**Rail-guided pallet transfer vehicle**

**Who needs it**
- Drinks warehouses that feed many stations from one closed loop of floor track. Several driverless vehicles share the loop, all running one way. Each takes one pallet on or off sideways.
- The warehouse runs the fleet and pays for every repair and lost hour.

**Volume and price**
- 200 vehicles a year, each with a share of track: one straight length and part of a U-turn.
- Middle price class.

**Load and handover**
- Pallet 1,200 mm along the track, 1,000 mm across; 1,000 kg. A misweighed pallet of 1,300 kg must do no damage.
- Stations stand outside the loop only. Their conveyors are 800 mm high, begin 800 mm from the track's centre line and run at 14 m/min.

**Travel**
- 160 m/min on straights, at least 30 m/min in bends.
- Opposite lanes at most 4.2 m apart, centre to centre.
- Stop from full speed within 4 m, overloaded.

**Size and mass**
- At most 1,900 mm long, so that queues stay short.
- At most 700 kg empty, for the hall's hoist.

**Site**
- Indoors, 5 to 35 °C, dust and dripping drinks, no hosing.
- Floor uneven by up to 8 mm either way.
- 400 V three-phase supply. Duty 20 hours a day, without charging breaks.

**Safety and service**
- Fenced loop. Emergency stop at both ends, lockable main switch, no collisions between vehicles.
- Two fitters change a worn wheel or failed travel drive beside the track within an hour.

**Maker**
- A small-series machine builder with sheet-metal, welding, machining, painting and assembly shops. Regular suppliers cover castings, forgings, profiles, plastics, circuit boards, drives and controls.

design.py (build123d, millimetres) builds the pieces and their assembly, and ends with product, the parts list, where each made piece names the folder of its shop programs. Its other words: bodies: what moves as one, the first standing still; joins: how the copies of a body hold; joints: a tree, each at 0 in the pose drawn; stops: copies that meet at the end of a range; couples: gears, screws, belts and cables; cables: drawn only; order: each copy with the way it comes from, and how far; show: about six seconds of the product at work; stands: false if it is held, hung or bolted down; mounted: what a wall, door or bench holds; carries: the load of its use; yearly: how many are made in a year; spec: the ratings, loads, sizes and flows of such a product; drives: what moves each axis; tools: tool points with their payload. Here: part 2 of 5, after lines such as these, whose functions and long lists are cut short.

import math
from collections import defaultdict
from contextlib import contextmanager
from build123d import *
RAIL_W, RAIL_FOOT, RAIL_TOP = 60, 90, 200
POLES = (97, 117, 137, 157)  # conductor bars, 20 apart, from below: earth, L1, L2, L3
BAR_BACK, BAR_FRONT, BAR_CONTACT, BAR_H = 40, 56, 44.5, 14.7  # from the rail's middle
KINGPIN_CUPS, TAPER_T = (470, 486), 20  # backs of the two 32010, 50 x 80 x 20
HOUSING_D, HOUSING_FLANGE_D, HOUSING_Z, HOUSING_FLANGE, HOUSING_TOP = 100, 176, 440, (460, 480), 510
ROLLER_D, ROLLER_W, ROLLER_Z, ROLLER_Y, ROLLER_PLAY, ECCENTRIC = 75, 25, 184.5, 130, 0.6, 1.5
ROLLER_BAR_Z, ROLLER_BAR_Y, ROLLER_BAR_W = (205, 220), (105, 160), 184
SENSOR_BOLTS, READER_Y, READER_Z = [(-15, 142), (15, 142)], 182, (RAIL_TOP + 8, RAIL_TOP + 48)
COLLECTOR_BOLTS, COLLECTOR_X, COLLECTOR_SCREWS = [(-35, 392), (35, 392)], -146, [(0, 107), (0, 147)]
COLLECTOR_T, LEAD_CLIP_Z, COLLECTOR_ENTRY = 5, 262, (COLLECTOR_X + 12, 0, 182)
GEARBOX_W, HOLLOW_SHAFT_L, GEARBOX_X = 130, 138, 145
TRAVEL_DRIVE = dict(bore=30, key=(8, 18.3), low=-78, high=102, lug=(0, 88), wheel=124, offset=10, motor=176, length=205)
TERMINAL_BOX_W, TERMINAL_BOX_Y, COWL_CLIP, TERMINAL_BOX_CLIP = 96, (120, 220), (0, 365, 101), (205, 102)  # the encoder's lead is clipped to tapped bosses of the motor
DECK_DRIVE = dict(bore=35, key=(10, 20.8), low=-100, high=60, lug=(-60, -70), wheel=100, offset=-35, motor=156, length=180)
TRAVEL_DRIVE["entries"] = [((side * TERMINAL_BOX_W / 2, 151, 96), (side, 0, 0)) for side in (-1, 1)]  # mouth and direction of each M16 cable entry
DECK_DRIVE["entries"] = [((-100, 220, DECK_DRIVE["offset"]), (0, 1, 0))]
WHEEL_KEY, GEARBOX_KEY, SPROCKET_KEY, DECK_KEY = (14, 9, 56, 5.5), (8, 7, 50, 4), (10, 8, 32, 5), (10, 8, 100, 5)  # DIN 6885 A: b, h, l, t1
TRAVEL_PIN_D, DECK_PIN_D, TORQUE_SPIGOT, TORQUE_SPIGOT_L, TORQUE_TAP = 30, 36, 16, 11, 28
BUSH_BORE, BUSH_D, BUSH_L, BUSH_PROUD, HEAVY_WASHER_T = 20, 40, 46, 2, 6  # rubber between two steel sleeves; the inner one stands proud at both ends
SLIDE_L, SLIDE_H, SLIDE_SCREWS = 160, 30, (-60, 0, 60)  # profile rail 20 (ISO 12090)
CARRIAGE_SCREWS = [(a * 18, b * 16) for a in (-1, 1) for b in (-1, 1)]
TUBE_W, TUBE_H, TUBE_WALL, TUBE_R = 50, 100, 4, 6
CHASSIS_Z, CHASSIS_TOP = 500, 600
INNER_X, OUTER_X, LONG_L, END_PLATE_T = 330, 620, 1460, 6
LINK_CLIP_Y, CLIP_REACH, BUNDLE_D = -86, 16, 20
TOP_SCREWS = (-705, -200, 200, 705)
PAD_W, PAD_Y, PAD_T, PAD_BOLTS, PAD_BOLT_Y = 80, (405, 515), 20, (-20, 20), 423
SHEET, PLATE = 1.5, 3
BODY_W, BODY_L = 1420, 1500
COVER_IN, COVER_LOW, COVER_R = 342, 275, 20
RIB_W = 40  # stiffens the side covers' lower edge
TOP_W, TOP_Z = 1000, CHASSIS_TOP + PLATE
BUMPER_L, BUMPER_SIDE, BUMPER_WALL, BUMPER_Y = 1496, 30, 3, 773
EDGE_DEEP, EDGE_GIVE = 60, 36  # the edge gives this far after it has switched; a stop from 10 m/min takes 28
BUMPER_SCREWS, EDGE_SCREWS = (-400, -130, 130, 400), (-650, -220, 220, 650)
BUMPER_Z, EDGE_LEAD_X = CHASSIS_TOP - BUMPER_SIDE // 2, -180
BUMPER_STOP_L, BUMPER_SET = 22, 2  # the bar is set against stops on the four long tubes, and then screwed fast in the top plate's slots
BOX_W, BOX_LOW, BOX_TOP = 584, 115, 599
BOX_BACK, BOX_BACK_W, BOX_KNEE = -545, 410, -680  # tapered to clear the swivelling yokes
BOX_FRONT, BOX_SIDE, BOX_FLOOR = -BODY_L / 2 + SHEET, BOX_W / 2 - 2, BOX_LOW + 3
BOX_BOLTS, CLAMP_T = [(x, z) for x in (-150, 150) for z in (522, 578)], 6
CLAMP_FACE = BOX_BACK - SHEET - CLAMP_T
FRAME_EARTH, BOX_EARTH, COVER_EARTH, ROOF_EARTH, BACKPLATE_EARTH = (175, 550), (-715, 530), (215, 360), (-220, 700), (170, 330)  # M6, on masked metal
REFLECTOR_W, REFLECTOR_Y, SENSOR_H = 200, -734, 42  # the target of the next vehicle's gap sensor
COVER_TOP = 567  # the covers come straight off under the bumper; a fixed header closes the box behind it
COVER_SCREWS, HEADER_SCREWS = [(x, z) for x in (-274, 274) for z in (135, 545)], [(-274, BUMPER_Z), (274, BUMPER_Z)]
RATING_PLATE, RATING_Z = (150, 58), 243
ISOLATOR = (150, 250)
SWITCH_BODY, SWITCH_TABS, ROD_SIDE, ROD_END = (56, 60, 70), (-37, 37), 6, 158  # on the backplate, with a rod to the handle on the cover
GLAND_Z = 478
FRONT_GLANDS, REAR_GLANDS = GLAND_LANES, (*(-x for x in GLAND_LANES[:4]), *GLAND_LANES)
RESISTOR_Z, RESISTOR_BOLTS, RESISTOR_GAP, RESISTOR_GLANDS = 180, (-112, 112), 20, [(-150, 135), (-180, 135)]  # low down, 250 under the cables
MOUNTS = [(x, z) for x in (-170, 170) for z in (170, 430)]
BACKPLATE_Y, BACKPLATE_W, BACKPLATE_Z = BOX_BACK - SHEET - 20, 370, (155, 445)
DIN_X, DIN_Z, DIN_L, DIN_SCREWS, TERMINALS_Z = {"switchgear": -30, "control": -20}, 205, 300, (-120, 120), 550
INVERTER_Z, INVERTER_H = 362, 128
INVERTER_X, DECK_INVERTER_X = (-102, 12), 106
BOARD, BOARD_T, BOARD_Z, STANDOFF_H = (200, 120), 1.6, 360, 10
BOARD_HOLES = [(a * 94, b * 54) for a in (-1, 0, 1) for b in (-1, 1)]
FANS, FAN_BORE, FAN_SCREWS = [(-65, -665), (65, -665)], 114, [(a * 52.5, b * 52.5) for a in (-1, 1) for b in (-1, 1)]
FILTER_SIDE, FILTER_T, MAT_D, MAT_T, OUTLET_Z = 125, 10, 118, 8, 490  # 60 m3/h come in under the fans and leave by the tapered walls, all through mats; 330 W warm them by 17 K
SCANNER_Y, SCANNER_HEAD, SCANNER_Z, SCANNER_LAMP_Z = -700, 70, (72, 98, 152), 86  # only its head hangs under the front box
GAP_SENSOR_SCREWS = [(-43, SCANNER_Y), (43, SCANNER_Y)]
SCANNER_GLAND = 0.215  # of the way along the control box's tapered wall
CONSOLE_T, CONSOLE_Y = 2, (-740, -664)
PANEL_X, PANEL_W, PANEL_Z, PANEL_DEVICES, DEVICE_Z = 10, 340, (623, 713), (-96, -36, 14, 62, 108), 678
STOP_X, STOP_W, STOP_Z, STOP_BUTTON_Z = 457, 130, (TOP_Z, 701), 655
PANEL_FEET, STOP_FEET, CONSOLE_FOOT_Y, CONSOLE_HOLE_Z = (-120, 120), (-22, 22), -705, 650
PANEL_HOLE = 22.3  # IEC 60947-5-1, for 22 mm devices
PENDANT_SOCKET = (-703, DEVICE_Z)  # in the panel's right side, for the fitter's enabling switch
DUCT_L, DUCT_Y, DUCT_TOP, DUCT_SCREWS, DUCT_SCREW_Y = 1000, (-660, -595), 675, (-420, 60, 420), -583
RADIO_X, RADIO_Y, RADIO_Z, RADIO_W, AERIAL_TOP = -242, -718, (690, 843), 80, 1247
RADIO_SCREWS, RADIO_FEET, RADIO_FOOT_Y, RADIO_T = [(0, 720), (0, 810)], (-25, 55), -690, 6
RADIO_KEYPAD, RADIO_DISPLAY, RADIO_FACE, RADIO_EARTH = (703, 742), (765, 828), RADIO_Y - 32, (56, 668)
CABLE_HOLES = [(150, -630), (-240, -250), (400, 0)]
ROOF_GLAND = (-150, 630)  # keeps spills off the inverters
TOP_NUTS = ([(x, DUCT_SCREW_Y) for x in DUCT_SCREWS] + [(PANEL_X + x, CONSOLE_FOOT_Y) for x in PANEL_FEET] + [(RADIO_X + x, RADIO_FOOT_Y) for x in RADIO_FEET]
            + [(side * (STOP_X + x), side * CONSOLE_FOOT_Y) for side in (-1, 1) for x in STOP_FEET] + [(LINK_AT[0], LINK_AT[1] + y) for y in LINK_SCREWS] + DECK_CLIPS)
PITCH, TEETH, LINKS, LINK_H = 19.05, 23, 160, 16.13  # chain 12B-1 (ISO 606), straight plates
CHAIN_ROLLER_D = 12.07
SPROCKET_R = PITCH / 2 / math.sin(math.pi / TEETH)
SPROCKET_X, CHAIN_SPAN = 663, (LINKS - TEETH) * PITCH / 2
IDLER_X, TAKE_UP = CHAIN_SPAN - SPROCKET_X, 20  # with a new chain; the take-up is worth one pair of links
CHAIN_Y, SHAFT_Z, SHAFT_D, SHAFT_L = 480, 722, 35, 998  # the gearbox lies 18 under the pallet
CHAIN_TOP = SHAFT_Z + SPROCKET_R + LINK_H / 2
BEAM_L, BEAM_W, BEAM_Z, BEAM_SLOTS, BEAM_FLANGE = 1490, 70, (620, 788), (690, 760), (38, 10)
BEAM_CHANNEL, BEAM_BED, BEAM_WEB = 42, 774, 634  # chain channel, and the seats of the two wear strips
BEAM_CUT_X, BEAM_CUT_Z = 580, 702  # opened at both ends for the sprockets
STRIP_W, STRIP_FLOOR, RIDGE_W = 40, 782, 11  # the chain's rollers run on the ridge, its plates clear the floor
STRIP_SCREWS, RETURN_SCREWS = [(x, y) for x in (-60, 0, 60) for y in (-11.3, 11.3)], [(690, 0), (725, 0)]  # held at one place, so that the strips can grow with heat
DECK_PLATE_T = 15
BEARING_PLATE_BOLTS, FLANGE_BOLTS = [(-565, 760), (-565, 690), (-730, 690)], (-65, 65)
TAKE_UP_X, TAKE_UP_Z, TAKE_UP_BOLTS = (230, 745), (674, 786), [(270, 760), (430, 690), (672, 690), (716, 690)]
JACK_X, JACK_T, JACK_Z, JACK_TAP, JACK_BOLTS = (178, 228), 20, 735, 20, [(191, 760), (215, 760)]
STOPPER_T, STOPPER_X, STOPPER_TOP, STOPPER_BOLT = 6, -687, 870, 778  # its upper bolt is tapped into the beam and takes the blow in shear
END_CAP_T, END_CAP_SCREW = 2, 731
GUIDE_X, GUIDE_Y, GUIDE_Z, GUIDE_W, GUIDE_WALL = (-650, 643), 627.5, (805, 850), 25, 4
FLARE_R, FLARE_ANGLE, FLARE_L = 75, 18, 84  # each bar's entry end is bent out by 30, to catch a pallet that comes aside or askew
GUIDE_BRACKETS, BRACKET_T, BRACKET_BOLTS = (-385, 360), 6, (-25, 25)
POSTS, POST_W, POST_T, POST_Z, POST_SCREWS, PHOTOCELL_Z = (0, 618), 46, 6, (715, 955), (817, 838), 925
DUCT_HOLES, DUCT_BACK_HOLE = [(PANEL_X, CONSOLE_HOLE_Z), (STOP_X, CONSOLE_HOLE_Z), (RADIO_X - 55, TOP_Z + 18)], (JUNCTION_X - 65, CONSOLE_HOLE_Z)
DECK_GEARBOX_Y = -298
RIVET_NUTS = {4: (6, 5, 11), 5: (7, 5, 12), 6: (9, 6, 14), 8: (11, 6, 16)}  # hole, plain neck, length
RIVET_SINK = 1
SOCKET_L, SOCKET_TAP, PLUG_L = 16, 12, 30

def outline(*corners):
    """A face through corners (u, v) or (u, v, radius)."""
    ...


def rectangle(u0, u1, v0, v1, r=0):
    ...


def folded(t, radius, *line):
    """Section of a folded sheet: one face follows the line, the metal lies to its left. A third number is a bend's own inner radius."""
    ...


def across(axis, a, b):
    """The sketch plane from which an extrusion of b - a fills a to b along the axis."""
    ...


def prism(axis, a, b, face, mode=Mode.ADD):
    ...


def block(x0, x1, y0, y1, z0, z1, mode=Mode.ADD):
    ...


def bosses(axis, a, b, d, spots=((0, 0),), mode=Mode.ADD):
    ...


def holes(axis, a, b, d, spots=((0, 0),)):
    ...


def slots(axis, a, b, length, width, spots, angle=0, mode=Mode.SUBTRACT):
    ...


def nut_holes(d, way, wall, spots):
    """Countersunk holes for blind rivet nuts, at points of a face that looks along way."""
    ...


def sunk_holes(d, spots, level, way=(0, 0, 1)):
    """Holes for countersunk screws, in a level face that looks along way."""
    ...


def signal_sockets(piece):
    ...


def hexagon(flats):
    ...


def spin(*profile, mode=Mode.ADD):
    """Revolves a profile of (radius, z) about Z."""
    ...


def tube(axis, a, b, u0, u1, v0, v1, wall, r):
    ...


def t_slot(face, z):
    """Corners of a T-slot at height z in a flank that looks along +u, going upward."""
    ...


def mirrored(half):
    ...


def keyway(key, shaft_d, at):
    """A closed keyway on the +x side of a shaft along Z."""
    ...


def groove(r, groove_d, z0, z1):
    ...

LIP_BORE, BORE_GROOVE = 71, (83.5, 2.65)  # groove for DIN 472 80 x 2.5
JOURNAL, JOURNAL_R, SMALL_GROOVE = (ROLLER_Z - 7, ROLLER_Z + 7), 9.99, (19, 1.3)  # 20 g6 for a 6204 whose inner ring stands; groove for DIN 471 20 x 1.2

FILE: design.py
# ================================================================ covers and boxes
def make_top_plate():
    z, end = (CHASSIS_TOP, TOP_Z), BUMPER_Y + BUMPER_SIDE / 2
    with BuildPart() as plate:
        prism("Z", *z, rectangle(-TOP_W / 2, TOP_W / 2, -end, end, 5))
        for x in (-INNER_X, INNER_X):
            for side in (-1, 1):  # the deck pads stand through these
                prism("Z", *z, rectangle(x - PAD_W / 2 - 8, x + PAD_W / 2 + 8, side * (PAD_Y[0] - 8), side * (PAD_Y[1] + 8), 8), Mode.SUBTRACT)
        holes("Z", *z, 6.6, [(x, y) for x in (-INNER_X, INNER_X) for y in TOP_SCREWS])
        slots("Z", *z, 6.6 + 2 * BUMPER_SET, 6.6, [(x, side * BUMPER_Y) for x in BUMPER_SCREWS for side in (-1, 1)], 90)
        holes("Z", *z, 6, [ROOF_EARTH])
        nut_holes(5, (0, 0, 1), PLATE, [(x, y, TOP_Z) for x, y in TOP_NUTS])
        holes("Z", *z, 16.3, [ROOF_GLAND])
        holes("Z", *z, 40, CABLE_HOLES)
    return plate.part


def make_bumper_bar():
    low = CHASSIS_TOP - BUMPER_SIDE
    with BuildPart() as bar:
        tube("X", -BUMPER_L / 2, BUMPER_L / 2, -BUMPER_SIDE / 2, BUMPER_SIDE / 2, low, CHASSIS_TOP, BUMPER_WALL, 4)
        nut_holes(6, (0, 0, 1), BUMPER_WALL, [(x, 0, CHASSIS_TOP) for x in BUMPER_SCREWS])
        holes("Y", -BUMPER_SIDE, BUMPER_SIDE, 5.5, [(x, BUMPER_Z) for x in EDGE_SCREWS])
        holes("Y", -BUMPER_SIDE, BUMPER_SIDE, 10, [(EDGE_LEAD_X, BUMPER_Z)])  # the edge's lead
    return bar.part


def make_side_cover():
    x, y = BODY_W / 2, BODY_L / 2
    with BuildPart() as cover:
        prism("Z", COVER_LOW, CHASSIS_TOP, folded(SHEET, SHEET, (COVER_IN, 12 - y), (COVER_IN, -y), (x, -y, COVER_R), (x, y, COVER_R), (COVER_IN, y), (COVER_IN, y - 12)))
        block(COVER_IN - 1, OUTER_X + 20, -y - 1, y + 1, CHASSIS_TOP - BUMPER_SIDE + 1, CHASSIS_TOP, Mode.SUBTRACT)  # for the stops, behind the bumpers
    return cover.part


def make_side_cover_top():
    x, y, r = BODY_W / 2, BODY_L / 2, COVER_R + SHEET
    with BuildPart() as top:
        prism("Z", CHASSIS_TOP, CHASSIS_TOP + SHEET, outline((TOP_W / 2 + 1, -y), (x, -y, r), (x, y, r), (TOP_W / 2 + 1, y)))
        holes("Z", CHASSIS_TOP, CHASSIS_TOP + SHEET, 6.6, [(OUTER_X, y) for y in TOP_SCREWS])
    return top.part


def make_side_cover_rib():
    gap = SHEET + 0.02
    x, y, end = BODY_W / 2 - gap, BODY_L / 2 - gap, COVER_IN + 4
    half = [(x, y, COVER_R), (end, y, 0), (end, y - RIB_W, 5), (x - RIB_W, y - RIB_W, 10)]
    with BuildPart() as rib:
        prism("Z", COVER_LOW, COVER_LOW + PLATE, outline(*half, *[(u, -v, r) for u, v, r in half[::-1]]))
    return rib.part


CLINCH_HOLE = 8.7  # for M6 self-clinching nuts


def tapered_wall(side, share, z):
    """The outside of a box's tapered wall, this share of the way from its knee to its back."""
    knee, corner = Vector(side * BOX_SIDE, BOX_KNEE, z), Vector(side * BOX_BACK_W / 2, BOX_BACK, z)
    return Plane(knee + (corner - knee) * share, x_dir=corner - knee, z_dir=(corner - knee).cross(Vector(0, 0, side)))


OUTLETS, SCANNER_ENTRY = [tapered_wall(side, 0.5, OUTLET_Z) for side in (-1, 1)], tapered_wall(-1, SCANNER_GLAND, CHASSIS_Z - 5)


def air_holes(t, places):
    """The opening and the screw holes of a filter, in a sheet t thick."""
    with Locations(*places):
        Hole(FAN_BORE / 2, t)
        with Locations(*FAN_SCREWS):
            Hole(4.5 / 2, t)


def box_shell(power):
    half = [(BOX_SIDE - 28, BOX_FRONT), (BOX_SIDE, BOX_FRONT), (BOX_SIDE, BOX_KNEE), (BOX_BACK_W / 2, BOX_BACK)]
    back = (BOX_BACK - SHEET, BOX_BACK)
    with BuildPart() as shell:
        prism("Z", BOX_FLOOR, BOX_TOP, folded(SHEET, SHEET, *mirrored(half)))
        holes("Y", BOX_FRONT, BOX_FRONT + SHEET, CLINCH_HOLE, COVER_SCREWS + HEADER_SCREWS)
        holes("Y", *back, 9, BOX_BOLTS)
        holes("Y", *back, 6.6, MOUNTS)
        holes("Y", *back, 16.3, [(x, GLAND_Z) for x in (REAR_GLANDS if power else FRONT_GLANDS)])
        if power:
            holes("Y", *back, 16.3, RESISTOR_GLANDS)
            holes("Y", *back, CLINCH_HOLE, [(x, RESISTOR_Z) for x in RESISTOR_BOLTS])
            air_holes(SHEET, OUTLETS)
            holes("Y", *back, 6.6, [FRAME_EARTH])
            holes("X", BOX_SIDE - SHEET, BOX_SIDE, 6, [BOX_EARTH])
        else:
            with Locations(SCANNER_ENTRY):
                Hole(16.3 / 2, SHEET)
    return shell.part


def make_control_box():
    return box_shell(False)


def make_power_box():
    return box_shell(True)


def make_box_clamp():
    """Spreads the box's bolts to its corners, and carries the power box's terminal rail."""
    y = (CLAMP_FACE, CLAMP_FACE + CLAMP_T)
    with BuildPart() as clamp:
        prism("Y", *y, rectangle(10 - BOX_BACK_W / 2, BOX_BACK_W / 2 - 10, CHASSIS_Z + TUBE_R, CHASSIS_TOP - TUBE_R, 6))
        holes("Y", *y, 9, BOX_BOLTS)
        holes("Y", *y, 6.6, [FRAME_EARTH])
        holes("Y", *y, 5, [(x, TERMINALS_Z) for x in DIN_SCREWS])
    return clamp.part


def make_box_header():
    y = (-BODY_L / 2, BOX_FRONT)
    with BuildPart() as header:
        prism("Y", *y, rectangle(-BOX_SIDE, BOX_SIDE, COVER_TOP + 1, BOX_TOP, 2))
        holes("Y", *y, 6.6, HEADER_SCREWS)
        holes("Y", *y, 16, [(EDGE_LEAD_X, BUMPER_Z)])
    return header.part


def make_reflector_plate():
    with BuildPart() as plate:
        x, low = REFLECTOR_W / 2, BOX_FLOOR - SENSOR_H
        prism("Y", REFLECTOR_Y, REFLECTOR_Y + PLATE, outline((-x, low, 8), (x, low, 8), (x, BOX_FLOOR), (-x, BOX_FLOOR)))
    return plate.part


def box_floor(power):
    z, gap = (BOX_FLOOR, BOX_FLOOR + PLATE), SHEET + 0.02
    half = [(BOX_SIDE - gap, BOX_FRONT + gap, 3), (BOX_SIDE - gap, BOX_KNEE - 0.5, 3), (BOX_BACK_W / 2 - 1, BOX_BACK - gap, 3)]
    with BuildPart() as floor:
        prism("Z", *z, outline(*half, *[(-x, y, r) for x, y, r in half[::-1]]))
        if power:
            air_holes(PLATE, [(x, y, z[1]) for x, y in FANS])
        else:
            holes("Z", *z, 5.5, GAP_SENSOR_SCREWS)
            half = SCANNER_HEAD / 2 + 1
            prism("Z", *z, rectangle(-half, half, SCANNER_Y - half, SCANNER_Y + half, 21), Mode.SUBTRACT)
    return floor.part


def make_control_box_floor():
    return box_floor(False)


def make_power_box_floor():
    return box_floor(True)


def box_cover(power):
    x, y, rim, bend = BOX_W / 2, -BODY_L / 2, 14, 2 * SHEET
    with BuildPart() as cover:
        prism("Z", BOX_LOW + bend, COVER_TOP, folded(SHEET, SHEET, (-x, y + rim), (-x, y), (x, y), (x, y + rim)))
        prism("X", bend - x, x - bend, folded(SHEET, SHEET, (y, COVER_TOP), (y, BOX_LOW), (y + rim, BOX_LOW)))
        holes("Y", y, y + SHEET, 6.6, COVER_SCREWS)
        if power:
            holes("Y", y, y + SHEET, PANEL_HOLE, [ISOLATOR])
            holes("Y", y, y + SHEET, 6, [COVER_EARTH])
    return cover.part


def make_control_box_cover():
    return box_cover(False)


def make_power_box_cover():
    return box_cover(True)


def make_rating_plate():
    with BuildPart() as plate:
        prism("Z", 0, 1, rectangle(-RATING_PLATE[0] / 2, RATING_PLATE[0] / 2, -RATING_PLATE[1] / 2, RATING_PLATE[1] / 2, 3))
    return plate.part


DEVICE_TABS = (-INVERTER_H / 2 - 7, INVERTER_H / 2 + 7)
DEVICE_SCREWS = [(x, INVERTER_Z + z) for x in (*INVERTER_X, DECK_INVERTER_X) for z in DEVICE_TABS] + [(ISOLATOR[0], ISOLATOR[1] + z) for z in SWITCH_TABS]


def backplate(power):
    y = (BACKPLATE_Y - PLATE, BACKPLATE_Y)
    with BuildPart() as plate:
        prism("Y", *y, rectangle(-BACKPLATE_W / 2, BACKPLATE_W / 2, *BACKPLATE_Z, 6))
        holes("Y", *y, 6.6, MOUNTS)
        nut_holes(5, (0, -1, 0), PLATE, [(DIN_X["switchgear" if power else "control"] + x, y[0], DIN_Z) for x in DIN_SCREWS])
        if power:
            nut_holes(4, (0, -1, 0), PLATE, [(x, y[0], z) for x, z in DEVICE_SCREWS])
            holes("Y", *y, 6, [BACKPLATE_EARTH])
        else:
            holes("Y", *y, 3, [(x, BOARD_Z + z) for x, z in BOARD_HOLES])
    return plate.part


def make_control_backplate():
    return backplate(False)


def make_power_backplate():
    return backplate(True)


def make_control_board():
    with BuildPart() as board:
        block(-BOARD[0] / 2, BOARD[0] / 2, -BOARD[1] / 2, BOARD[1] / 2, 0, BOARD_T)
        holes("Z", 0, BOARD_T, 3.2, BOARD_HOLES)
    return board.part


def console_screws(width, z):
    return [(side * (width / 2 - 14), height) for side in (-1, 1) for height in (z[0] + 14, z[1] - 12)]


def console_base(width, z, feet, socket=None):
    """Back, sides and floor of a button box."""
    x, (front, back), t = width / 2, CONSOLE_Y, CONSOLE_T
    half = [(x - 22, front), (x, front), (x, back)]
    with BuildPart() as base:
        prism("Z", z[0] + 2 * t, z[1], folded(t, t, *mirrored(half)))
        prism("X", 26 - x, x - 26, folded(t, t, (front + 12, z[0]), (back, z[0]), (back, z[1])))
        nut_holes(4, (0, -1, 0), t, [(u, front, v) for u, v in console_screws(width, z)])
        holes("Y", back - t, back, 16, [(0, CONSOLE_HOLE_Z)])
        holes("Z", z[0], z[0] + t, 5.5, [(u, CONSOLE_FOOT_Y) for u in feet])
        if socket:
            holes("X", x - t, x, 16.3, [socket])
    return base.part


def console_face(width, z, devices):
    """Face and roof of a button box."""
    (front, back), t = CONSOLE_Y, CONSOLE_T
    with BuildPart() as face:
        prism("X", -width / 2, width / 2, folded(t, t, (back, z[1] + 2 * t), (front - t, z[1] + 2 * t), (front - t, z[0] + t)))
        holes("Y", front - t, front, 4.5, console_screws(width, z))
        holes("Y", front - t, front, PANEL_HOLE, devices)
    return face.part


def make_panel_base():
    return console_base(PANEL_W, PANEL_Z, PANEL_FEET, PENDANT_SOCKET)


def make_panel_face():
    return console_face(PANEL_W, PANEL_Z, [(x, DEVICE_Z) for x in PANEL_DEVICES])


def make_stop_box():
    return console_base(STOP_W, STOP_Z, STOP_FEET)


def make_stop_face():
    return console_face(STOP_W, STOP_Z, [(0, STOP_BUTTON_Z)])


def make_cable_duct():
    (front, back), x, bend = DUCT_Y, DUCT_L / 2, 2 * SHEET
    with BuildPart() as duct:
        prism("X", bend - x, x - bend, folded(SHEET, SHEET, (DUCT_SCREW_Y + 10, TOP_Z + SHEET), (back, TOP_Z + SHEET), (back, DUCT_TOP), (front, DUCT_TOP), (front, TOP_Z)))
        prism("Y", front + bend, back - bend, folded(SHEET, SHEET, (x, TOP_Z + 1), (x, DUCT_TOP), (-x, DUCT_TOP), (-x, TOP_Z + 1)))
        holes("Z", TOP_Z, TOP_Z + SHEET, 5.5, [(u, DUCT_SCREW_Y) for u in DUCT_SCREWS])
        holes("Y", front, front + SHEET, 16, DUCT_HOLES)
        holes("Y", back - SHEET, back, 16, [DUCT_BACK_HOLE])
    return duct.part


def make_radio_bracket():
    with BuildPart() as bracket:
        prism("X", -36, 76, folded(RADIO_T, RADIO_T, (RADIO_Y, RADIO_Z[1] - 12), (RADIO_Y, TOP_Z), (RADIO_FOOT_Y + 14, TOP_Z)))
        prism("Y", RADIO_Y, RADIO_Y + RADIO_T, outline((46, RADIO_Z[1]), (46, 725), (76, 700), (80, 700), (80, RADIO_Z[1])), Mode.SUBTRACT)
        holes("Y", RADIO_Y, RADIO_Y + RADIO_T, 4.5, RADIO_SCREWS)
        holes("Y", RADIO_Y, RADIO_Y + RADIO_T, 5, [RADIO_EARTH])  # an earthing screw
        holes("Z", TOP_Z, TOP_Z + RADIO_T, 5.5, [(x, RADIO_FOOT_Y) for x in RADIO_FEET])
    return bracket.part


# ================================================================ deck; beam sections are drawn for the front strand, +y inward
BEAM_HALF, CHANNEL_HALF = BEAM_W / 2, BEAM_CHANNEL / 2
BEAM_FLANK = [*t_slot(BEAM_HALF, BEAM_SLOTS[0]), *t_slot(BEAM_HALF, BEAM_SLOTS[1]), (BEAM_HALF, BEAM_Z[1]), (CHANNEL_HALF, BEAM_Z[1]), (CHANNEL_HALF, BEAM_BED)]
BEAM_OUTLINE = [(-BEAM_HALF, BEAM_Z[0]), (BEAM_HALF + BEAM_FLANGE[0], BEAM_Z[0]), (BEAM_HALF + BEAM_FLANGE[0], BEAM_Z[0] + BEAM_FLANGE[1]),
                (BEAM_HALF, BEAM_Z[0] + BEAM_FLANGE[1]), *mirrored(BEAM_FLANK)]
BEAM_HOLLOW = mirrored([(CHANNEL_HALF, BEAM_WEB), (CHANNEL_HALF, 646), (BEAM_HALF - 4, 648), (BEAM_HALF - 4, 676), (CHANNEL_HALF, 678), (CHANNEL_HALF, 704),
                        (BEAM_HALF - 4, 706), (BEAM_HALF - 4, 746), (CHANNEL_HALF, 748), (CHANNEL_HALF, BEAM_BED - 8)])  # the chain returns in it
BEAM_BOLTS = [side * INNER_X + x for side in (-1, 1) for x in PAD_BOLTS]
BEAM_CUT_R = 12
RIDGE_TOP, RETURN_TOP = round(SHAFT_Z + SPROCKET_R - CHAIN_ROLLER_D / 2 - 0.02, 2), round(2 * SHAFT_Z - CHAIN_TOP - 0.02, 2)
STRIP_SECTION = mirrored([(STRIP_W / 2, BEAM_BED), (STRIP_W / 2, BEAM_Z[1] + 2), (17, BEAM_Z[1] + 2), (17, STRIP_FLOOR), (RIDGE_W / 2, STRIP_FLOOR), (RIDGE_W / 2, RIDGE_TOP)])
STRIP_L, RETURN_L = 2 * BEAM_CUT_X - 10, BEAM_L - 10


def make_deck_beam():
    x = BEAM_L / 2
    with BuildPart() as beam:
        prism("X", -x, x, outline(*BEAM_OUTLINE))
        prism("X", -x, x, outline(*BEAM_HOLLOW), Mode.SUBTRACT)
        for end in (-1, 1):
            prism("Y", -CHANNEL_HALF, BEAM_HALF, outline((end * BEAM_CUT_X, BEAM_CUT_Z, BEAM_CUT_R), (end * x, BEAM_CUT_Z), (end * x, BEAM_Z[1]), (end * BEAM_CUT_X, BEAM_Z[1])), Mode.SUBTRACT)
        holes("Z", BEAM_Z[0], BEAM_Z[0] + BEAM_FLANGE[1], 13.5, [(u, CHAIN_Y - PAD_BOLT_Y) for u in BEAM_BOLTS])
        holes("Z", BEAM_BED - 8, BEAM_BED, 4, STRIP_SCREWS)
        holes("Z", BEAM_Z[0], BEAM_WEB, 5, RETURN_SCREWS)
        holes("Y", -BEAM_HALF, -CHANNEL_HALF, 10, [(end * STOPPER_X, STOPPER_BOLT) for end in (-1, 1)])
    return beam.part


def make_wear_strip():
    with BuildPart() as strip:
        prism("X", -STRIP_L / 2, STRIP_L / 2, outline(*STRIP_SECTION))
        sunk_holes(4, STRIP_SCREWS, STRIP_FLOOR)
    return strip.part


def make_return_strip():
    with BuildPart() as strip:
        block(-RETURN_L / 2, RETURN_L / 2, -STRIP_W / 2, STRIP_W / 2, BEAM_WEB, RETURN_TOP)
        sunk_holes(5, RETURN_SCREWS, RETURN_TOP)
    return strip.part


DECK_LUG = (DECK_DRIVE["lug"][0] - SPROCKET_X, SHAFT_Z + DECK_DRIVE["lug"][1])


def make_bearing_plate():
    y = (-DECK_PLATE_T / 2, DECK_PLATE_T / 2)
    with BuildPart() as plate:
        prism("Y", *y, rectangle(-766, -550, 631, BEAM_Z[1], 8))
        holes("Y", *y, 50, [(-SPROCKET_X, SHAFT_Z)])
        holes("Y", *y, 14, [(x - SPROCKET_X, SHAFT_Z) for x in FLANGE_BOLTS])  # UCFL207
        holes("Y", *y, 9, BEARING_PLATE_BOLTS)
        holes("Y", *y, TORQUE_SPIGOT, [DECK_LUG])
    return plate.part


def make_take_up_plate():
    y, (x0, x1), (z0, z1) = (-DECK_PLATE_T / 2, DECK_PLATE_T / 2), TAKE_UP_X, TAKE_UP_Z
    with BuildPart() as plate:
        prism("Y", *y, outline((x0, z0, 5), (x1, z0, 5), (x1, z1, 40), (x0, z1, 5)))
        holes("Y", *y, 13.5, [(IDLER_X, SHAFT_Z)])
        slots("Y", *y, TAKE_UP + 12, 10.6, [(x + 1 - TAKE_UP / 2, z) for x, z in TAKE_UP_BOLTS])
    return plate.part


def make_jack_block():
    y = (-JACK_T / 2, JACK_T / 2)
    with BuildPart() as jack:
        prism("Y", *y, rectangle(*JACK_X, JACK_Z - 13, BEAM_SLOTS[1] + 16, 4))
        holes("Y", *y, 9, JACK_BOLTS)
        holes("X", JACK_X[0], JACK_X[1] - JACK_TAP, 9, [(0, JACK_Z)])
        holes("X", JACK_X[1] - JACK_TAP, JACK_X[1], 8, [(0, JACK_Z)])
    return jack.part


DECK_SHAFT = [(0, -SHAFT_L / 2), (SHAFT_D / 2 - 1, -SHAFT_L / 2), (SHAFT_D / 2, 1 - SHAFT_L / 2), (SHAFT_D / 2, SHAFT_L / 2 - 1), (SHAFT_D / 2 - 1, SHAFT_L / 2), (0, SHAFT_L / 2)]
SPROCKET_KEY_Y = CHAIN_Y - 2
DECK_KEYS = {-SPROCKET_KEY_Y: SPROCKET_KEY, DECK_GEARBOX_Y: DECK_KEY, SPROCKET_KEY_Y: SPROCKET_KEY}  # the gearbox's key bears 42 MPa at rated torque, 76 at peak


def make_deck_shaft():
    with BuildPart() as shaft:
        spin(*DECK_SHAFT)
        for at, key in DECK_KEYS.items():
            keyway(key, SHAFT_D, at)
    return shaft.part


IDLER_SEAT, IDLER_TAP = (BEAM_HALF - 7, BEAM_HALF + 7), 24
IDLER_PIN = [(0, 0), (13.5, 0), (14, 0.5), (14, IDLER_SEAT[0]), (JOURNAL_R, IDLER_SEAT[0]), *groove(JOURNAL_R, SMALL_GROOVE[0], IDLER_SEAT[1], IDLER_SEAT[1] + SMALL_GROOVE[1]),
             (JOURNAL_R, IDLER_SEAT[1] + 4), (9.5, IDLER_SEAT[1] + 4.5), (0, IDLER_SEAT[1] + 4.5)]


def make_idler_pin():
    with BuildPart() as pin:
        spin(*IDLER_PIN)
        holes("Z", 0, IDLER_TAP, 12)
    return pin.part


def make_pallet_stopper():
    x, y = STOPPER_X, (-STOPPER_T / 2, STOPPER_T / 2)
    with BuildPart() as stopper:
        prism("Y", *y, outline((x - 30, 676, 3), (x + 30, 676, 3), (x + 30, 800, 20), (x + 20, STOPPER_TOP, 8), (x - 2, STOPPER_TOP, 12), (x - 65, 803, 5), (x - 65, 785, 3), (x - 30, 785, 3)))
        holes("Y", *y, 9, [(x, BEAM_SLOTS[0])])
        holes("Y", *y, 10.5, [(x, STOPPER_BOLT)])
    return stopper.part


def make_beam_end_cap():
    x, y, span = BEAM_L / 2 + 2 * END_CAP_T, -BEAM_HALF - END_CAP_T, (BEAM_SLOTS[1] - BEAM_SLOTS[0]) / 2
    with BuildPart() as cap:
        prism("Z", -span - 20, span + 20, folded(END_CAP_T, END_CAP_T, (END_CAP_SCREW - 12, y), (x, y), (x, BEAM_HALF - 2)))
        holes("Y", y, -BEAM_HALF, 6.6, [(END_CAP_SCREW, -span), (END_CAP_SCREW, span)])
    return cap.part


def make_guide_bracket():
    face, top = -BEAM_HALF, BEAM_Z[1]
    with BuildPart() as bracket:
        prism("X", -45, 45, folded(BRACKET_T, BRACKET_T, (face, BEAM_SLOTS[1] - 14), (face, top), (face - 40, top)))
        prism("Z", top - BRACKET_T, top, outline((-45, face - 18), (45, face - 18), (60, face - 50, 10), (60, CHAIN_Y - GUIDE_Y - 22, 5), (-60, CHAIN_Y - GUIDE_Y - 22, 5), (-60, face - 50, 10)))
        holes("Y", face - BRACKET_T, face, 9, [(x, BEAM_SLOTS[1]) for x in BRACKET_BOLTS])
        slots("Z", top - BRACKET_T, top, 26, 9, [(0, CHAIN_Y - GUIDE_Y + 4)], 90)  # sets the guides to the pallet
    return bracket.part


def flare_end(side):
    """The mouth of a guide bar whose entry end is bent toward side * y, looking out of it."""
    way = Vector(1, 0).rotate(Axis.Z, side * FLARE_ANGLE)
    bend_end = Vector(GUIDE_X[1], side * FLARE_R, sum(GUIDE_Z) / 2) + Vector(0, -side * FLARE_R).rotate(Axis.Z, side * FLARE_ANGLE)
    return Plane(bend_end + way * FLARE_L, x_dir=Vector(0, 0, 1).cross(way), z_dir=way)

def guide_bar(side):
    mouth, high = flare_end(side), GUIDE_Z[1] - GUIDE_Z[0]
    with BuildPart() as bar:
        with BuildLine() as path:
            straight = Line(*[(x, 0, mouth.origin.Z) for x in GUIDE_X])
            bend = TangentArc(straight @ 1, mouth.origin - mouth.z_dir * FLARE_L, tangent=(1, 0, 0))
            Line(bend @ 1, mouth.origin)
        with BuildSketch(Plane(straight @ 0, x_dir=(0, 1, 0), z_dir=(1, 0, 0))):
            RectangleRounded(GUIDE_W, high, GUIDE_WALL)
            Rectangle(GUIDE_W - 2 * GUIDE_WALL, high - 2 * GUIDE_WALL, mode=Mode.SUBTRACT)
        sweep(path=path.wire())
        nut_holes(8, (0, 0, -1), GUIDE_WALL, [(x, 0, GUIDE_Z[0]) for x in GUIDE_BRACKETS])
        nut_holes(6, (0, side, 0), GUIDE_WALL, [(x, side * GUIDE_W / 2, z) for x in POSTS for z in POST_SCREWS])
    return bar.part


def make_guide_bar():
    return guide_bar(-1)


def make_rear_guide_bar():
    return guide_bar(1)


def make_sensor_post():
    half, t, (low, top) = POST_W / 2, POST_T / 2, POST_Z
    with BuildPart() as post:
        prism("X", -half, half, folded(POST_T, POST_T, (t, GUIDE_Z[0] - 20), (t, top), (-26, top)))
        prism("Y", -t, t, outline((-half, GUIDE_Z[0] - 20), (-12, low + 25), (-12, low, 6), (12, low, 6), (12, low + 25), (half, GUIDE_Z[0] - 20)))
        block(-half - 42, -half, -26, -14, top - POST_T, top)
        holes("Y", -t, t, 6.6, [(0, z) for z in POST_SCREWS])
        holes("Y", -t, t, 4.5, [(-13, PHOTOCELL_Z), (13, PHOTOCELL_Z)])
    return post.part


# ================================================================ bought parts, to their catalogue sizes
SOCKET_HEAD = {4: (7, 3), 5: (8.5, 4), 6: (10, 5), 8: (13, 6), 10: (16, 8), 12: (18, 10), 14: (21, 12)}
BUTTON_HEAD = {3: (5.7, 1.65, 2), 4: (7.6, 2.2, 2.5), 5: (9.5, 2.75, 3), 6: (10.5, 3.3, 4)}
FLANGE_HEAD = {8: (13, 8.1, 18), 10: (15, 9.2, 22.3)}  # flats, height, flange
HEX = {6: (10, 4, 5.2), 8: (13, 5.3, 6.8), 10: (16, 6.4, 8.4), 12: (18, 7.5, 10.8), 20: (30, 12.5, 18)}  # flats, head, nut
COARSE = {3: 0.5, 4: 0.7, 5: 0.8, 6: 1, 8: 1.25, 10: 1.5, 12: 1.75}


def shank(d, length):
    return [(0, -length), (d / 2 - 0.5, -length), (d / 2, 0.5 - length)]


def make_socket_screw(d, length):
    head, key = SOCKET_HEAD[d]
    with BuildPart() as screw:
        spin(*shank(d, length), (d / 2, 0), (head / 2, 0), (head / 2, 0.9 * d), (head / 2 - 0.1 * d, d), (0, d))
        prism("Z", 0.45 * d, d, hexagon(key), Mode.SUBTRACT)
    return screw.part


def make_button_screw(d, length):
    head, high, key = BUTTON_HEAD[d]
    with BuildPart() as screw:
        spin(*shank(d, length), (d / 2, 0), (head / 2, 0), (head / 2, 0.15 * high), (0.4 * head, 0.6 * high), (0.25 * head, high), (0, high))
        prism("Z", 0.3 * high, high, hexagon(key), Mode.SUBTRACT)
    return screw.part


def make_sunk_screw(d, length):
    with BuildPart() as screw:
        spin(*shank(d, length), (d / 2, -0.62 * d), (1.12 * d, 0), (0, 0))
        prism("Z", -0.44 * d, 0, hexagon({4: 2.5, 5: 3, 20: 12}[d]), Mode.SUBTRACT)
    return screw.part


def make_hex_bolt(d, length):
    with BuildPart() as bolt:
        spin(*shank(d, length), (d / 2, 0), (0, 0))
        prism("Z", 0, HEX[d][1], hexagon(HEX[d][0]))
    return bolt.part


def make_flange_bolt(d, length):
    flats, high, flange = FLANGE_HEAD[d]
    with BuildPart() as bolt:
        spin(*shank(d, length), (d / 2, 0), (flange / 2, 0), (flange / 2, 1.2), (flats / 2 - 0.5, 2.5), (0, 2.5))
        prism("Z", 0, high, hexagon(flats))
    return bolt.part


def make_rivet_nut(d):
    """As set, without the collar that its neck folds behind the wall"""
    hole, neck, length = RIVET_NUTS[d]
    with BuildPart() as nut:
        spin((d / 2 + 0.5, 0), (hole / 2 + RIVET_SINK, 0), (hole / 2, -RIVET_SINK), (hole / 2, -length), (d / 2, -length), (d / 2, -neck), (d / 2 + 0.5, -neck))
    return nut.part


LUG_T, LUG_L, LUG_BARREL, TOOTHED_T = 1.7, 18, 5.5, 0.7


def make_earth_lug():
    with BuildPart() as lug:
        prism("Z", 0, LUG_T, outline((-5, -5, 4.9), (7, -5), (11, -2.5), (11, 2.5), (7, 5), (-5, 5, 4.9)))
        bosses("X", 10, LUG_L, LUG_BARREL, [(0, LUG_BARREL / 2 + 0.05)])
        holes("X", 11.5, LUG_L, 3.8, [(0, LUG_BARREL / 2 + 0.05)])
        holes("Z", 0, LUG_T, 6.4)
    return lug.part


def make_nut(d, flats=None, high=None):
    flats, high = flats or HEX[d][0], high or HEX[d][2]
    with BuildPart() as nut:
        prism("Z", 0, high, hexagon(flats))
        holes("Z", 0, high, d)
    return nut.part


def make_lock_nut():
    with BuildPart() as nut:
        prism("Z", 0, HEX[12][2], hexagon(HEX[12][0]))
        spin((0, HEX[12][2]), (8.45, HEX[12][2]), (7.2, 14.4), (0, 14.4))
        holes("Z", 0, 14.4, 12)
    return nut.part


def make_pin(d, z0, z1, edge):
    with BuildPart() as pin:
        spin((0, z0), (d / 2 - edge, z0), (d / 2, z0 + edge), (d / 2, z1 - edge), (d / 2 - edge, z1), (0, z1))
    return pin.part


def make_slot_nut(d, length=22, threads=(0,)):
    with BuildPart() as nut:
        prism("X", -length / 2, length / 2, outline(*mirrored([(4.5, -6.4), (6.75, -4), (6.75, 0), (3.9, 0), (3.9, 1.2)] if d < 8 else [(5, -6.4), (6.75, -4), (6.75, 0)])))
        holes("Z", -7, 2, d, [(x, 0) for x in threads])
    return nut.part


def make_clinch_nut():
    with BuildPart() as nut:
        spin((3, -0.9), (CLINCH_HOLE / 2, -0.9), (CLINCH_HOLE / 2, 0), (5.5, 0), (5.5, 4), (3, 4))
    return nut.part


def make_circlip(groove_d, t, back, lug, eye, gap):
    inner, side = groove_d / 2, gap / 2 + eye
    with BuildPart() as clip:
        with BuildSketch():
            with Locations((0, 0.2 * back)):
                Circle(inner + 0.8 * back)
            with Locations((-side, -0.6 * inner), (side, -0.6 * inner)):
                Rectangle(2 * eye, inner + lug, align=(Align.CENTER, Align.MAX))
            Circle(inner + lug, mode=Mode.INTERSECT)
            Circle(inner, mode=Mode.SUBTRACT)
            Rectangle(gap, inner + 2 * lug, align=(Align.CENTER, Align.MAX), mode=Mode.SUBTRACT)
            with Locations(*[(x, -math.sqrt((inner + lug - eye) ** 2 - side ** 2)) for x in (-side, side)]):
                Circle(eye / 2, mode=Mode.SUBTRACT)
        extrude(amount=t)
    return clip.part


def make_bore_circlip():
    r, back = BORE_GROOVE[0] / 2, 7
    with BuildPart() as clip:
        with BuildSketch():
            Circle(r)
            with Locations((0, -0.2 * back)):
                Circle(r - 0.8 * back, mode=Mode.SUBTRACT)
            Rectangle(16, r, align=(Align.CENTER, Align.MAX), mode=Mode.SUBTRACT)
        extrude(amount=2.5)
    return clip.part


def make_torque_bush():
    sleeve, low, high = BUSH_BORE / 2 + 2.5, -BUSH_PROUD, BUSH_L + BUSH_PROUD
    with BuildPart() as bush:
        spin((BUSH_BORE / 2, low), (sleeve, low), (sleeve, 0), (BUSH_D / 2, 0), (BUSH_D / 2, BUSH_L), (sleeve, BUSH_L), (sleeve, high), (BUSH_BORE / 2, high))
    return bush.part


def make_key(key):
    with BuildPart() as part:
        slots("X", 0, key[1], key[2], key[0], [(0, 0)], 90, Mode.ADD)
    return part.part


def make_taper_cup():
    with BuildPart() as cup:
        spin((34.5, 0), (39, 0), (40, 1), (40, 15.5), (38.5, 15.5))
    return cup.part


def make_taper_cone():
    with BuildPart() as cone:
        spin((25, 0), (30, 0), (30, 1), (34.72, 1), (38.41, 15.3), (33, 17), (32, TAPER_T), (26, TAPER_T), (25, TAPER_T - 1))
    return cone.part


def make_kingpin_seal():
    with BuildPart() as seal:
        spin((40, 0), (40, 8), (38, 8), (38, 2), (33, 2), (33, 6), (30, 6), (30, 4), (31, 0))
    return seal.part


def make_kingpin_nut():
    with BuildPart() as nut:
        spin((25, 0), (30.5, 0), (35, 3), (35, 14), (25, 14))
        with PolarLocations(35, 4):
            Box(5, 6, 30, mode=Mode.SUBTRACT)
    return nut.part


def make_kingpin_cap():
    with BuildPart() as cap:
        spin((HOUSING_D / 2 - 1, 0), (52.5, 0), (52.5, 25, 3), (0, 25), (0, 23), (HOUSING_D / 2 - 1, 23))
    return cap.part


def make_guide_roller():
    w = ROLLER_W / 2
    with BuildPart() as roller:
        spin((14.35, -7), (23.5, -7), (23.5, -w), (ROLLER_D / 2, -w, 2), (ROLLER_D / 2, w, 2), (23.5, w), (23.5, 7), (14.35, 7))
    return roller.part


def slide_section(play):
    w, waist, h = 10 + play, 7.3 + play, 17.5
    return outline(*mirrored([(w, -play), (w, 8), (waist, 10), (waist, 12), (w, 14), (w, h - 1 + play), (w - 1, h + play)]))


def make_slide_rail():
    with BuildPart() as rail:
        prism("X", -SLIDE_L / 2, SLIDE_L / 2, slide_section(0))
        with Locations(*[(x, 0, 17.5) for x in SLIDE_SCREWS]):
            CounterBoreHole(3, 4.75, 8.5)
    return rail.part


def make_slide_carriage():
    with BuildPart() as carriage:
        block(-25.25, 25.25, -22, 22, 4.6, SLIDE_H)
        block(-38.75, 38.75, -21.3, 21.3, 4.6, SLIDE_H - 1.3)  # end caps
        prism("X", -40, 40, slide_section(0.15), Mode.SUBTRACT)
        holes("Z", SLIDE_H - 6, SLIDE_H, 5, CARRIAGE_SCREWS)
    return carriage.part


# A shaft-mounted brake motor: output along x, motor toward +y.
CASE_NOSE, CASE_FLANGE, BRAKE_L, COWL_L, RELEASE_Y = -75, 85, 48, 105, 30
TERMINAL_BOX_TAPS = [((side * TERMINAL_BOX_W / 2, *TERMINAL_BOX_CLIP), (side, 0, 0)) for side in (-1, 1)]


def make_gear_case(drive):
    x, (low, high), sleeve = GEARBOX_W / 2, (drive["low"], drive["high"]), drive["bore"] + 20
    with BuildPart() as case:
        prism("X", -x, x, outline((CASE_NOSE, low, 16), (CASE_FLANGE - 10, low), (CASE_FLANGE - 10, high), (CASE_NOSE, high, 16)))
        bosses("X", -x - 2, x + 2, sleeve + 34)
        bosses("Y", CASE_FLANGE - 10, CASE_FLANGE, 120, [(0, drive["offset"])])
        prism("X", 9 - x, x - 9, rectangle(CASE_NOSE + 8, CASE_FLANGE - 18, max(low + 8, -70), min(high - 8, 66), 12), Mode.SUBTRACT)
        bosses("X", -x, x, BUSH_D + 12, [drive["lug"]])
        holes("X", -GEARBOX_W, GEARBOX_W, sleeve + 0.1)
        holes("X", -GEARBOX_W, GEARBOX_W, BUSH_D, [drive["lug"]])
        holes("Y", 40, CASE_FLANGE, 20.1, [(0, drive["offset"])])
    return case.part


def make_gear_output(drive):
    x, (width, floor) = HOLLOW_SHAFT_L / 2, drive["key"]
    with BuildPart() as output:
        bosses("X", -x, x, drive["bore"] + 20)
        bosses("X", 14, 36, drive["wheel"])  # bevel wheel
        holes("X", -x, x, drive["bore"])
        block(-x, x, -width / 2, width / 2, 0, floor, Mode.SUBTRACT)
    return output.part


def make_motor_rotor(drive):
    at, end = [(0, drive["offset"])], CASE_FLANGE + drive["length"]
    with BuildPart() as rotor:
        bosses("Y", 30, 62, 26, at)  # pinion
        bosses("Y", 62, end + COWL_L + (20 if drive is TRAVEL_DRIVE else -12), 20, at)
        bosses("Y", CASE_FLANGE + 40, end - 40, drive["motor"] / 2, at)
        bosses("Y", end + 6, end + 14, 100, at)  # brake disc
        bosses("Y", end + BRAKE_L + 12, end + BRAKE_L + 36, drive["motor"] - 30, at)  # fan
    return rotor.part


def make_motor_stator(drive):
    at, end, r = [(0, drive["offset"])], CASE_FLANGE + drive["length"], drive["motor"] / 2
    top = drive["offset"] + r
    with BuildPart() as stator:
        with BuildSketch(across("Y", CASE_FLANGE + 14, end - 10)):
            with Locations(*at):
                Circle(r - 12)
                with PolarLocations(r - 8, 24, 7.5):
                    Rectangle(15.8, 3.5)
        extrude(amount=drive["length"] - 24)
        bosses("Y", CASE_FLANGE, end, 2 * r - 22, at)
        if drive is TRAVEL_DRIVE:  # terminal box
            prism("Z", top - 22, top + 42, rectangle(-TERMINAL_BOX_W / 2, TERMINAL_BOX_W / 2, *TERMINAL_BOX_Y, 8))
            with Locations(*[Plane(mouth, z_dir=way) for mouth, way in TERMINAL_BOX_TAPS]):
                Hole(3, 8)
        else:
            prism("X", -r - 42, 22 - r, rectangle(130, 220, drive["offset"] - 45, drive["offset"] + 45, 8))
        with Locations(*[Plane(mouth, z_dir=way) for mouth, way in drive["entries"]]):
            Hole(8, SOCKET_TAP)
        holes("Y", CASE_FLANGE + 38, end - 38, r + 1, at)
        holes("Y", CASE_FLANGE, end, 20.1, at)
    return stator.part


def make_motor_brake(drive):
    at, end = [(0, drive["offset"])], CASE_FLANGE + drive["length"]
    with BuildPart() as brake:
        bosses("Y", end, end + BRAKE_L, 128, at)
        if drive is TRAVEL_DRIVE:  # hand release, to push a dead vehicle clear
            bosses("Z", 60, 120, 8, [(0, end + RELEASE_Y)])
            bosses("Z", 116, 136, 18, [(0, end + RELEASE_Y)])
        holes("Y", end, end + 14.3, 104, at)
        holes("Y", end, end + BRAKE_L, 30, at)
    return brake.part


def make_motor_cowl(drive):
    at, end, d = [(0, drive["offset"])], CASE_FLANGE + drive["length"], drive["motor"]
    with BuildPart() as cowl:
        bosses("Y", end - 10, end + COWL_L, d, at)
        fillet(cowl.edges().filter_by(GeomType.CIRCLE).sort_by(Axis.Y)[-1], 8)
        if drive is TRAVEL_DRIVE:
            bosses("Z", 60, COWL_CLIP[2], 14, [COWL_CLIP[:2]])
            holes("Z", 60, COWL_CLIP[2], 6, [COWL_CLIP[:2]])
            slots("Z", 60, d, 30, 10, [(0, end + RELEASE_Y + 6)], 90)
        holes("Y", end - 10, end, d - 22, at)
        holes("Y", end, end + COWL_L - 4, d - 6, at)
        holes("Y", end, end + COWL_L, 22, at)
        slots("Y", end + COWL_L - 4, end + COWL_L, 56, 6, [(x, drive["offset"]) for x in (-58, -48, -38, 38, 48, 58)], 90)
    return cowl.part


def make_motor_encoder():
    at, start = [(0, TRAVEL_DRIVE["offset"])], CASE_FLANGE + TRAVEL_DRIVE["length"] + COWL_L
    with BuildPart() as encoder:
        bosses("Y", start, start + 44, 58, at)
        signal_sockets("Travel motor encoder")
        holes("Y", start, start + 22, 20.1, at)
    return encoder.part


def make_collector():
    with BuildPart() as collector:
        block(COLLECTOR_X, COLLECTOR_X + 16, -45, 45, POLES[0] - 11, POLES[-1] + 11)
        for z in POLES:  # sprung arm and shoe holder
            prism("Z", z - 6, z + 6, outline((COLLECTOR_X + 16, 24), (COLLECTOR_X + 16, 44), (-72, 10), (-72, 34), (-60, 34), (-60, -34), (-72, -34), (-72, -10)))
        x, _, top = COLLECTOR_ENTRY
        block(COLLECTOR_X, x + 12, -30, 30, POLES[-1] + 11, top)  # connection box
        holes("Z", top - SOCKET_TAP, top, 16, [(x, 0)])
        holes("X", COLLECTOR_X, COLLECTOR_X + 12, 6, COLLECTOR_SCREWS)
    return collector.part


def make_collector_shoe():
    with BuildPart() as shoe:
        prism("Z", -2.25, 2.25, outline((-60, -34), (-50, -34), (-BAR_CONTACT, -24), (-BAR_CONTACT, 24), (-50, 34), (-60, 34)))
    return shoe.part


MEASURE_D, MEASURE_Y = 80, 220


def make_measuring_arm():
    z = RAIL_TOP + MEASURE_D / 2
    with BuildPart() as arm:
        block(-28, 34, 128, 160, ROLLER_BAR_Z[1], ROLLER_BAR_Z[1] + 8)
        prism("X", 24, 34, outline((140, 228), (160, 228), (MEASURE_Y, z - 12), (MEASURE_Y, z + 12), (150, 275, 8), (140, 275)))
        bosses("X", 12, 62, 50, [(MEASURE_Y, z)])  # encoder
        bosses("X", -12, 12, 10, [(MEASURE_Y, z)])
        signal_sockets("Measuring arm")
        holes("Z", ROLLER_BAR_Z[1], ROLLER_BAR_Z[1] + 8, 9, SENSOR_BOLTS)
    return arm.part


def make_mark_reader():
    with BuildPart() as reader:
        block(-28, 28, 128, 165, ROLLER_BAR_Z[1], ROLLER_BAR_Z[1] + 8)
        prism("Z", *READER_Z, rectangle(-20, 20, READER_Y - 20, READER_Y + 20, 5))
        signal_sockets("Mark reader")
        holes("Z", ROLLER_BAR_Z[1], ROLLER_BAR_Z[1] + 8, 9, SENSOR_BOLTS)
    return reader.part


def sprocket_teeth():
    with BuildSketch(mode=Mode.PRIVATE) as teeth:
        Circle(SPROCKET_R + 4)
        with PolarLocations(SPROCKET_R, TEETH):
            Circle(6.15, mode=Mode.SUBTRACT)
            Polygon((-1.5, -5.9), (6, -8.9), (6, 8.9), (-1.5, 5.9), align=None, mode=Mode.SUBTRACT)
    return teeth.sketch


def make_drive_sprocket():
    with BuildPart() as sprocket:
        prism("Z", -5.55, 5.55, sprocket_teeth())
        bosses("Z", -20, 20, 64)
        holes("Z", -20, 20, SHAFT_D)
        block(0, DECK_DRIVE["key"][1], -SPROCKET_KEY[0] / 2, SPROCKET_KEY[0] / 2, -20, 20, Mode.SUBTRACT)
        holes("X", -33, 0, 8, [(0, 13)])
    return sprocket.part


def make_idler_sprocket():
    with BuildPart() as sprocket:
        prism("Z", -5.55, 5.55, sprocket_teeth())
        bosses("Z", -7, 7, 60)
        holes("Z", -7, 7, 28.7)
    return sprocket.part


def chain_pins():
    """Pin centres about the chain's middle, from the top of the drive sprocket."""
    run, pins = (LINKS - TEETH) / 2, []
    for k in range(LINKS // 2):
        turn = max(k - run, 0) * 2 * math.pi / TEETH
        pins.append(Vector(min(k, run) * PITCH - CHAIN_SPAN / 2 + SPROCKET_R * math.sin(turn), SPROCKET_R * math.cos(turn)))
    return pins + [-p for p in pins]


def make_chain():
    with BuildPart() as inner:
        for z in (-7.81, 5.84):
            slots("Z", z, z + 1.97, PITCH + LINK_H, LINK_H, [(0, 0)], mode=Mode.ADD)
        bosses("Z", -5.84, 5.84, CHAIN_ROLLER_D, [(-PITCH / 2, 0), (PITCH / 2, 0)])
    with BuildPart() as outer:
        slots("Z", 7.81, 9.66, PITCH + LINK_H, LINK_H, [(0, 0)], mode=Mode.ADD)
    pins, links = chain_pins(), []
    for k, (p, q) in enumerate(zip(pins, pins[1:] + pins[:1])):
        place = Location((p + q) / 2, (0, 0, math.degrees(math.atan2(q.Y - p.Y, q.X - p.X))))
        links += [outer.solid().moved(place), outer.solid().moved(place * Rot(180, 0, 0))] if k % 2 else [inner.solid().moved(place)]
    return Part(Compound(links).wrapped)


UCFL_A = 161  # length of the flange
UCFL_W = 90  # width of the flange
UCFL_E = 130  # bolt spacing
UCFL_HOLE = 16  # bolt hole
UCFL_G = 15  # flange thickness
UCFL_HUB = 34  # height of the housing
UCFL_I = 19  # height of the bearing's middle
UCFL_BORE = 35  # shaft diameter
UCFL_SEAT = 72  # ball seat of the insert
UCFL_B = 42.9  # inner ring's length
UCFL_SHORT = 17.5  # inner ring from the middle to its short end
UCFL_BO = 20  # insert's outer ring width
UCFL_RIM = 46.1  # inner ring's outside
UCFL_GRUB = 8  # two grub screws, 120 degrees apart
UCFL_KEY = 4  # hexagon key for them
UCFL_END = 7  # grub screws from the long end


def make_ucfl_housing():
    with BuildPart() as housing:
        with BuildSketch():
            Circle(UCFL_W / 2)
            with Locations((-UCFL_E / 2, 0), (UCFL_E / 2, 0)):
                Circle((UCFL_A - UCFL_E) / 2)
            make_hull()
        extrude(amount=UCFL_G)
        fillet(housing.edges().group_by(Axis.Z)[-1], 1.5)
        with Locations((0, 0, UCFL_G)):
            Cone(UCFL_W / 2 - 2, 0.46 * UCFL_W, UCFL_HUB - UCFL_G, align=(Align.CENTER, Align.CENTER, Align.MIN))
        with Locations(Pos(0, 0, (UCFL_G + UCFL_HUB) / 2 + 1) * Rot(0, 0, -50) * Rot(0, 90, 0)):  # the grease nipple
            Cylinder(3.5, UCFL_W / 2 + 4, align=(Align.CENTER, Align.CENTER, Align.MIN))
            Cylinder(2.2, UCFL_W / 2 + 8, align=(Align.CENTER, Align.CENTER, Align.MIN))
        with Locations((0, 0, UCFL_I)):
            Sphere(UCFL_SEAT / 2 + 0.05, mode=Mode.SUBTRACT)  # the insert swivels in this seat
        with Locations((0, 0, UCFL_I / 2)):
            Box(UCFL_SEAT + 0.1, UCFL_BO + 0.6, UCFL_I, mode=Mode.SUBTRACT)  # the insert goes in here, turned on edge
        Cylinder(0.43 * UCFL_W, 0.7 * UCFL_G, mode=Mode.SUBTRACT)  # the back is hollow
        with Locations((-UCFL_E / 2, 0), (UCFL_E / 2, 0)):
            Cylinder(UCFL_HOLE / 2, 3 * UCFL_G, mode=Mode.SUBTRACT)
    return housing.part


def make_ucfl_outer_ring():
    with BuildPart() as ring:
        Sphere(UCFL_SEAT / 2)
        Cylinder(UCFL_SEAT, UCFL_BO, mode=Mode.INTERSECT)
        Cylinder(UCFL_RIM / 2 + 0.05, UCFL_BO, mode=Mode.SUBTRACT)
        with Locations((0, 0, -UCFL_BO / 2), (0, 0, UCFL_BO / 2)):
            Cylinder(0.2 * UCFL_RIM + 0.3 * UCFL_SEAT, 2.4, mode=Mode.SUBTRACT)  # the seals lie a little deep
    return Pos(0, 0, UCFL_I) * ring.part


def make_ucfl_inner_ring():
    with BuildPart() as ring:
        Cylinder(UCFL_RIM / 2, UCFL_B, align=(Align.CENTER, Align.CENTER, Align.MIN))
        chamfer(ring.edges().filter_by(GeomType.CIRCLE), 0.6)
        Cylinder(UCFL_BORE / 2, 3 * UCFL_B, mode=Mode.SUBTRACT)
        for turn in (-100, 20):
            side = Pos(0, 0, UCFL_B - UCFL_END) * Rot(0, 0, turn) * Pos(UCFL_RIM / 2, 0, 0) * Rot(0, 90, 0)
            with Locations(side):
                Cylinder(UCFL_GRUB / 2, 1.6, mode=Mode.SUBTRACT)  # a grub screw, just under the surface
            with BuildSketch(Plane(side)):
                RegularPolygon(UCFL_KEY / math.sqrt(3), 6)
            extrude(amount=-3, mode=Mode.SUBTRACT)
    return Pos(0, 0, UCFL_I - UCFL_SHORT) * ring.part


def make_shaft_collar():
    with BuildPart() as collar:
        spin((SHAFT_D / 2, 0), (28, 0), (28, 16), (SHAFT_D / 2, 16))
        holes("X", -30, 0, 8, [(0, 8)])
    return collar.part


def make_bumper_edge():
    half, inner = BUMPER_SIDE / 2, BUMPER_L / 2 - 10
    with BuildPart() as edge:
        prism("X", -BUMPER_L / 2, BUMPER_L / 2, outline((0, -half), (0, half), (-EDGE_DEEP, half, 10), (-EDGE_DEEP, -half, 10)))
        holes("X", -inner, inner, 8, [(8 - EDGE_DEEP, 0)])  # switching chamber
        prism("X", -inner, inner, rectangle(-9 - EDGE_GIVE, -9, 3 - half, half - 3, 6), Mode.SUBTRACT)  # folds flat behind it
        holes("Y", -7, 0, 5, [(x, 0) for x in EDGE_SCREWS])
    return edge.part


def make_tube_plug(w, h, wall):
    """Its ribs are drawn as the tube squeezes them"""
    with BuildPart() as plug:
        prism("Z", 0, 2, rectangle(-w / 2, w / 2, -h / 2, h / 2, 4))
        prism("Z", -12, 0, rectangle(wall - w / 2, w / 2 - wall, wall - h / 2, h / 2 - wall, 2.2))
    return plug.part


def make_gland():
    with BuildPart() as gland:
        spin((5, -8), (8, -8), (8, 0), (8, 5), (9.5, 5), (9.5, 20, 4), (5, 20))
        prism("Z", 0, 5, hexagon(20))
        holes("Z", -8, 20, 10.4)
    return gland.part


def make_power_socket():
    with BuildPart() as part:
        spin((0, -8), (8, -8), (8, 0), (8.5, 0), (8.5, SOCKET_L), (6.5, SOCKET_L), (6.5, 6), (0, 6))
        prism("Z", 0, 4, hexagon(20))
        block(5, 7, -1, 1, 6, SOCKET_L)  # key
    return part.part


def make_blanking_plug():
    with BuildPart() as plug:
        spin((0, -8), (8, -8), (8, 0), (10, 0), (10, 3, 1), (0, 3))
        prism("Z", -2, 3, hexagon(8), Mode.SUBTRACT)
    return plug.part


def make_pendant_socket():
    """M12 (IEC 61076-2-101), under its cap."""
    with BuildPart() as part:
        spin((0, -8), (8, -8), (8, 0), (7.5, 0), (7.5, SOCKET_L, 2), (0, SOCKET_L))
        prism("Z", 0, 4, hexagon(20))
    return part.part


def make_plug(thread_d, d):
    """A round plug on its lead; its coupling nut screws onto a socket whose mouth lies at z = 0."""
    r = d / 2
    with BuildPart() as plug:
        spin((thread_d / 2, -8), (r, -8), (r, 6), (r - 1.5, 8), (r - 1.5, PLUG_L - 8), (r - 3, PLUG_L), (0, PLUG_L), (0, 1), (thread_d / 2, 1))
    return plug.part


def make_bumper_stop():
    with BuildPart() as stop:
        spin(*shank(6, 10), (3, 0), (0, 0))
        prism("Z", 0, BUMPER_STOP_L, hexagon(17))
    return stop.part


def make_grommet(hole, bore, wall):
    r = hole / 2
    with BuildPart() as grommet:
        spin((bore / 2, -1.8), (r - 0.3, -1.8), (r + 0.8, -0.4), (r + 0.8, 0), (r, 0), (r, wall), (r + 2.5, wall), (r + 2.5, wall + 1.5), (bore / 2, wall + 1.5))
    return grommet.part


def clip_height(d):
    return d / 2 + 2.2


def clip_reach(d):
    return max(CLIP_REACH, d)


def make_cable_clip(d):
    spot = [(clip_reach(d), clip_height(d))]
    with BuildPart() as clip:
        block(-6, 6, -7, clip_reach(d), 0, 2)
        bosses("X", -6, 6, 2 * clip_height(d), spot)
        holes("X", -6, 6, d + 0.4, spot)
        holes("Z", 0, 2, 6.5 if d > 4 else 5.3)
    return clip.part


def make_rubber_mount():
    with BuildPart() as mount:
        bosses("Z", 0, 20, 20)
        holes("Z", 0, 8, 6)
        holes("Z", 12, 20, 6)
    return mount.part


def make_standoff():
    with BuildPart() as standoff:
        prism("Z", 0, STANDOFF_H, hexagon(5.5))
        bosses("Z", -6, 0, 3)
        holes("Z", 3, STANDOFF_H, 3)
    return standoff.part
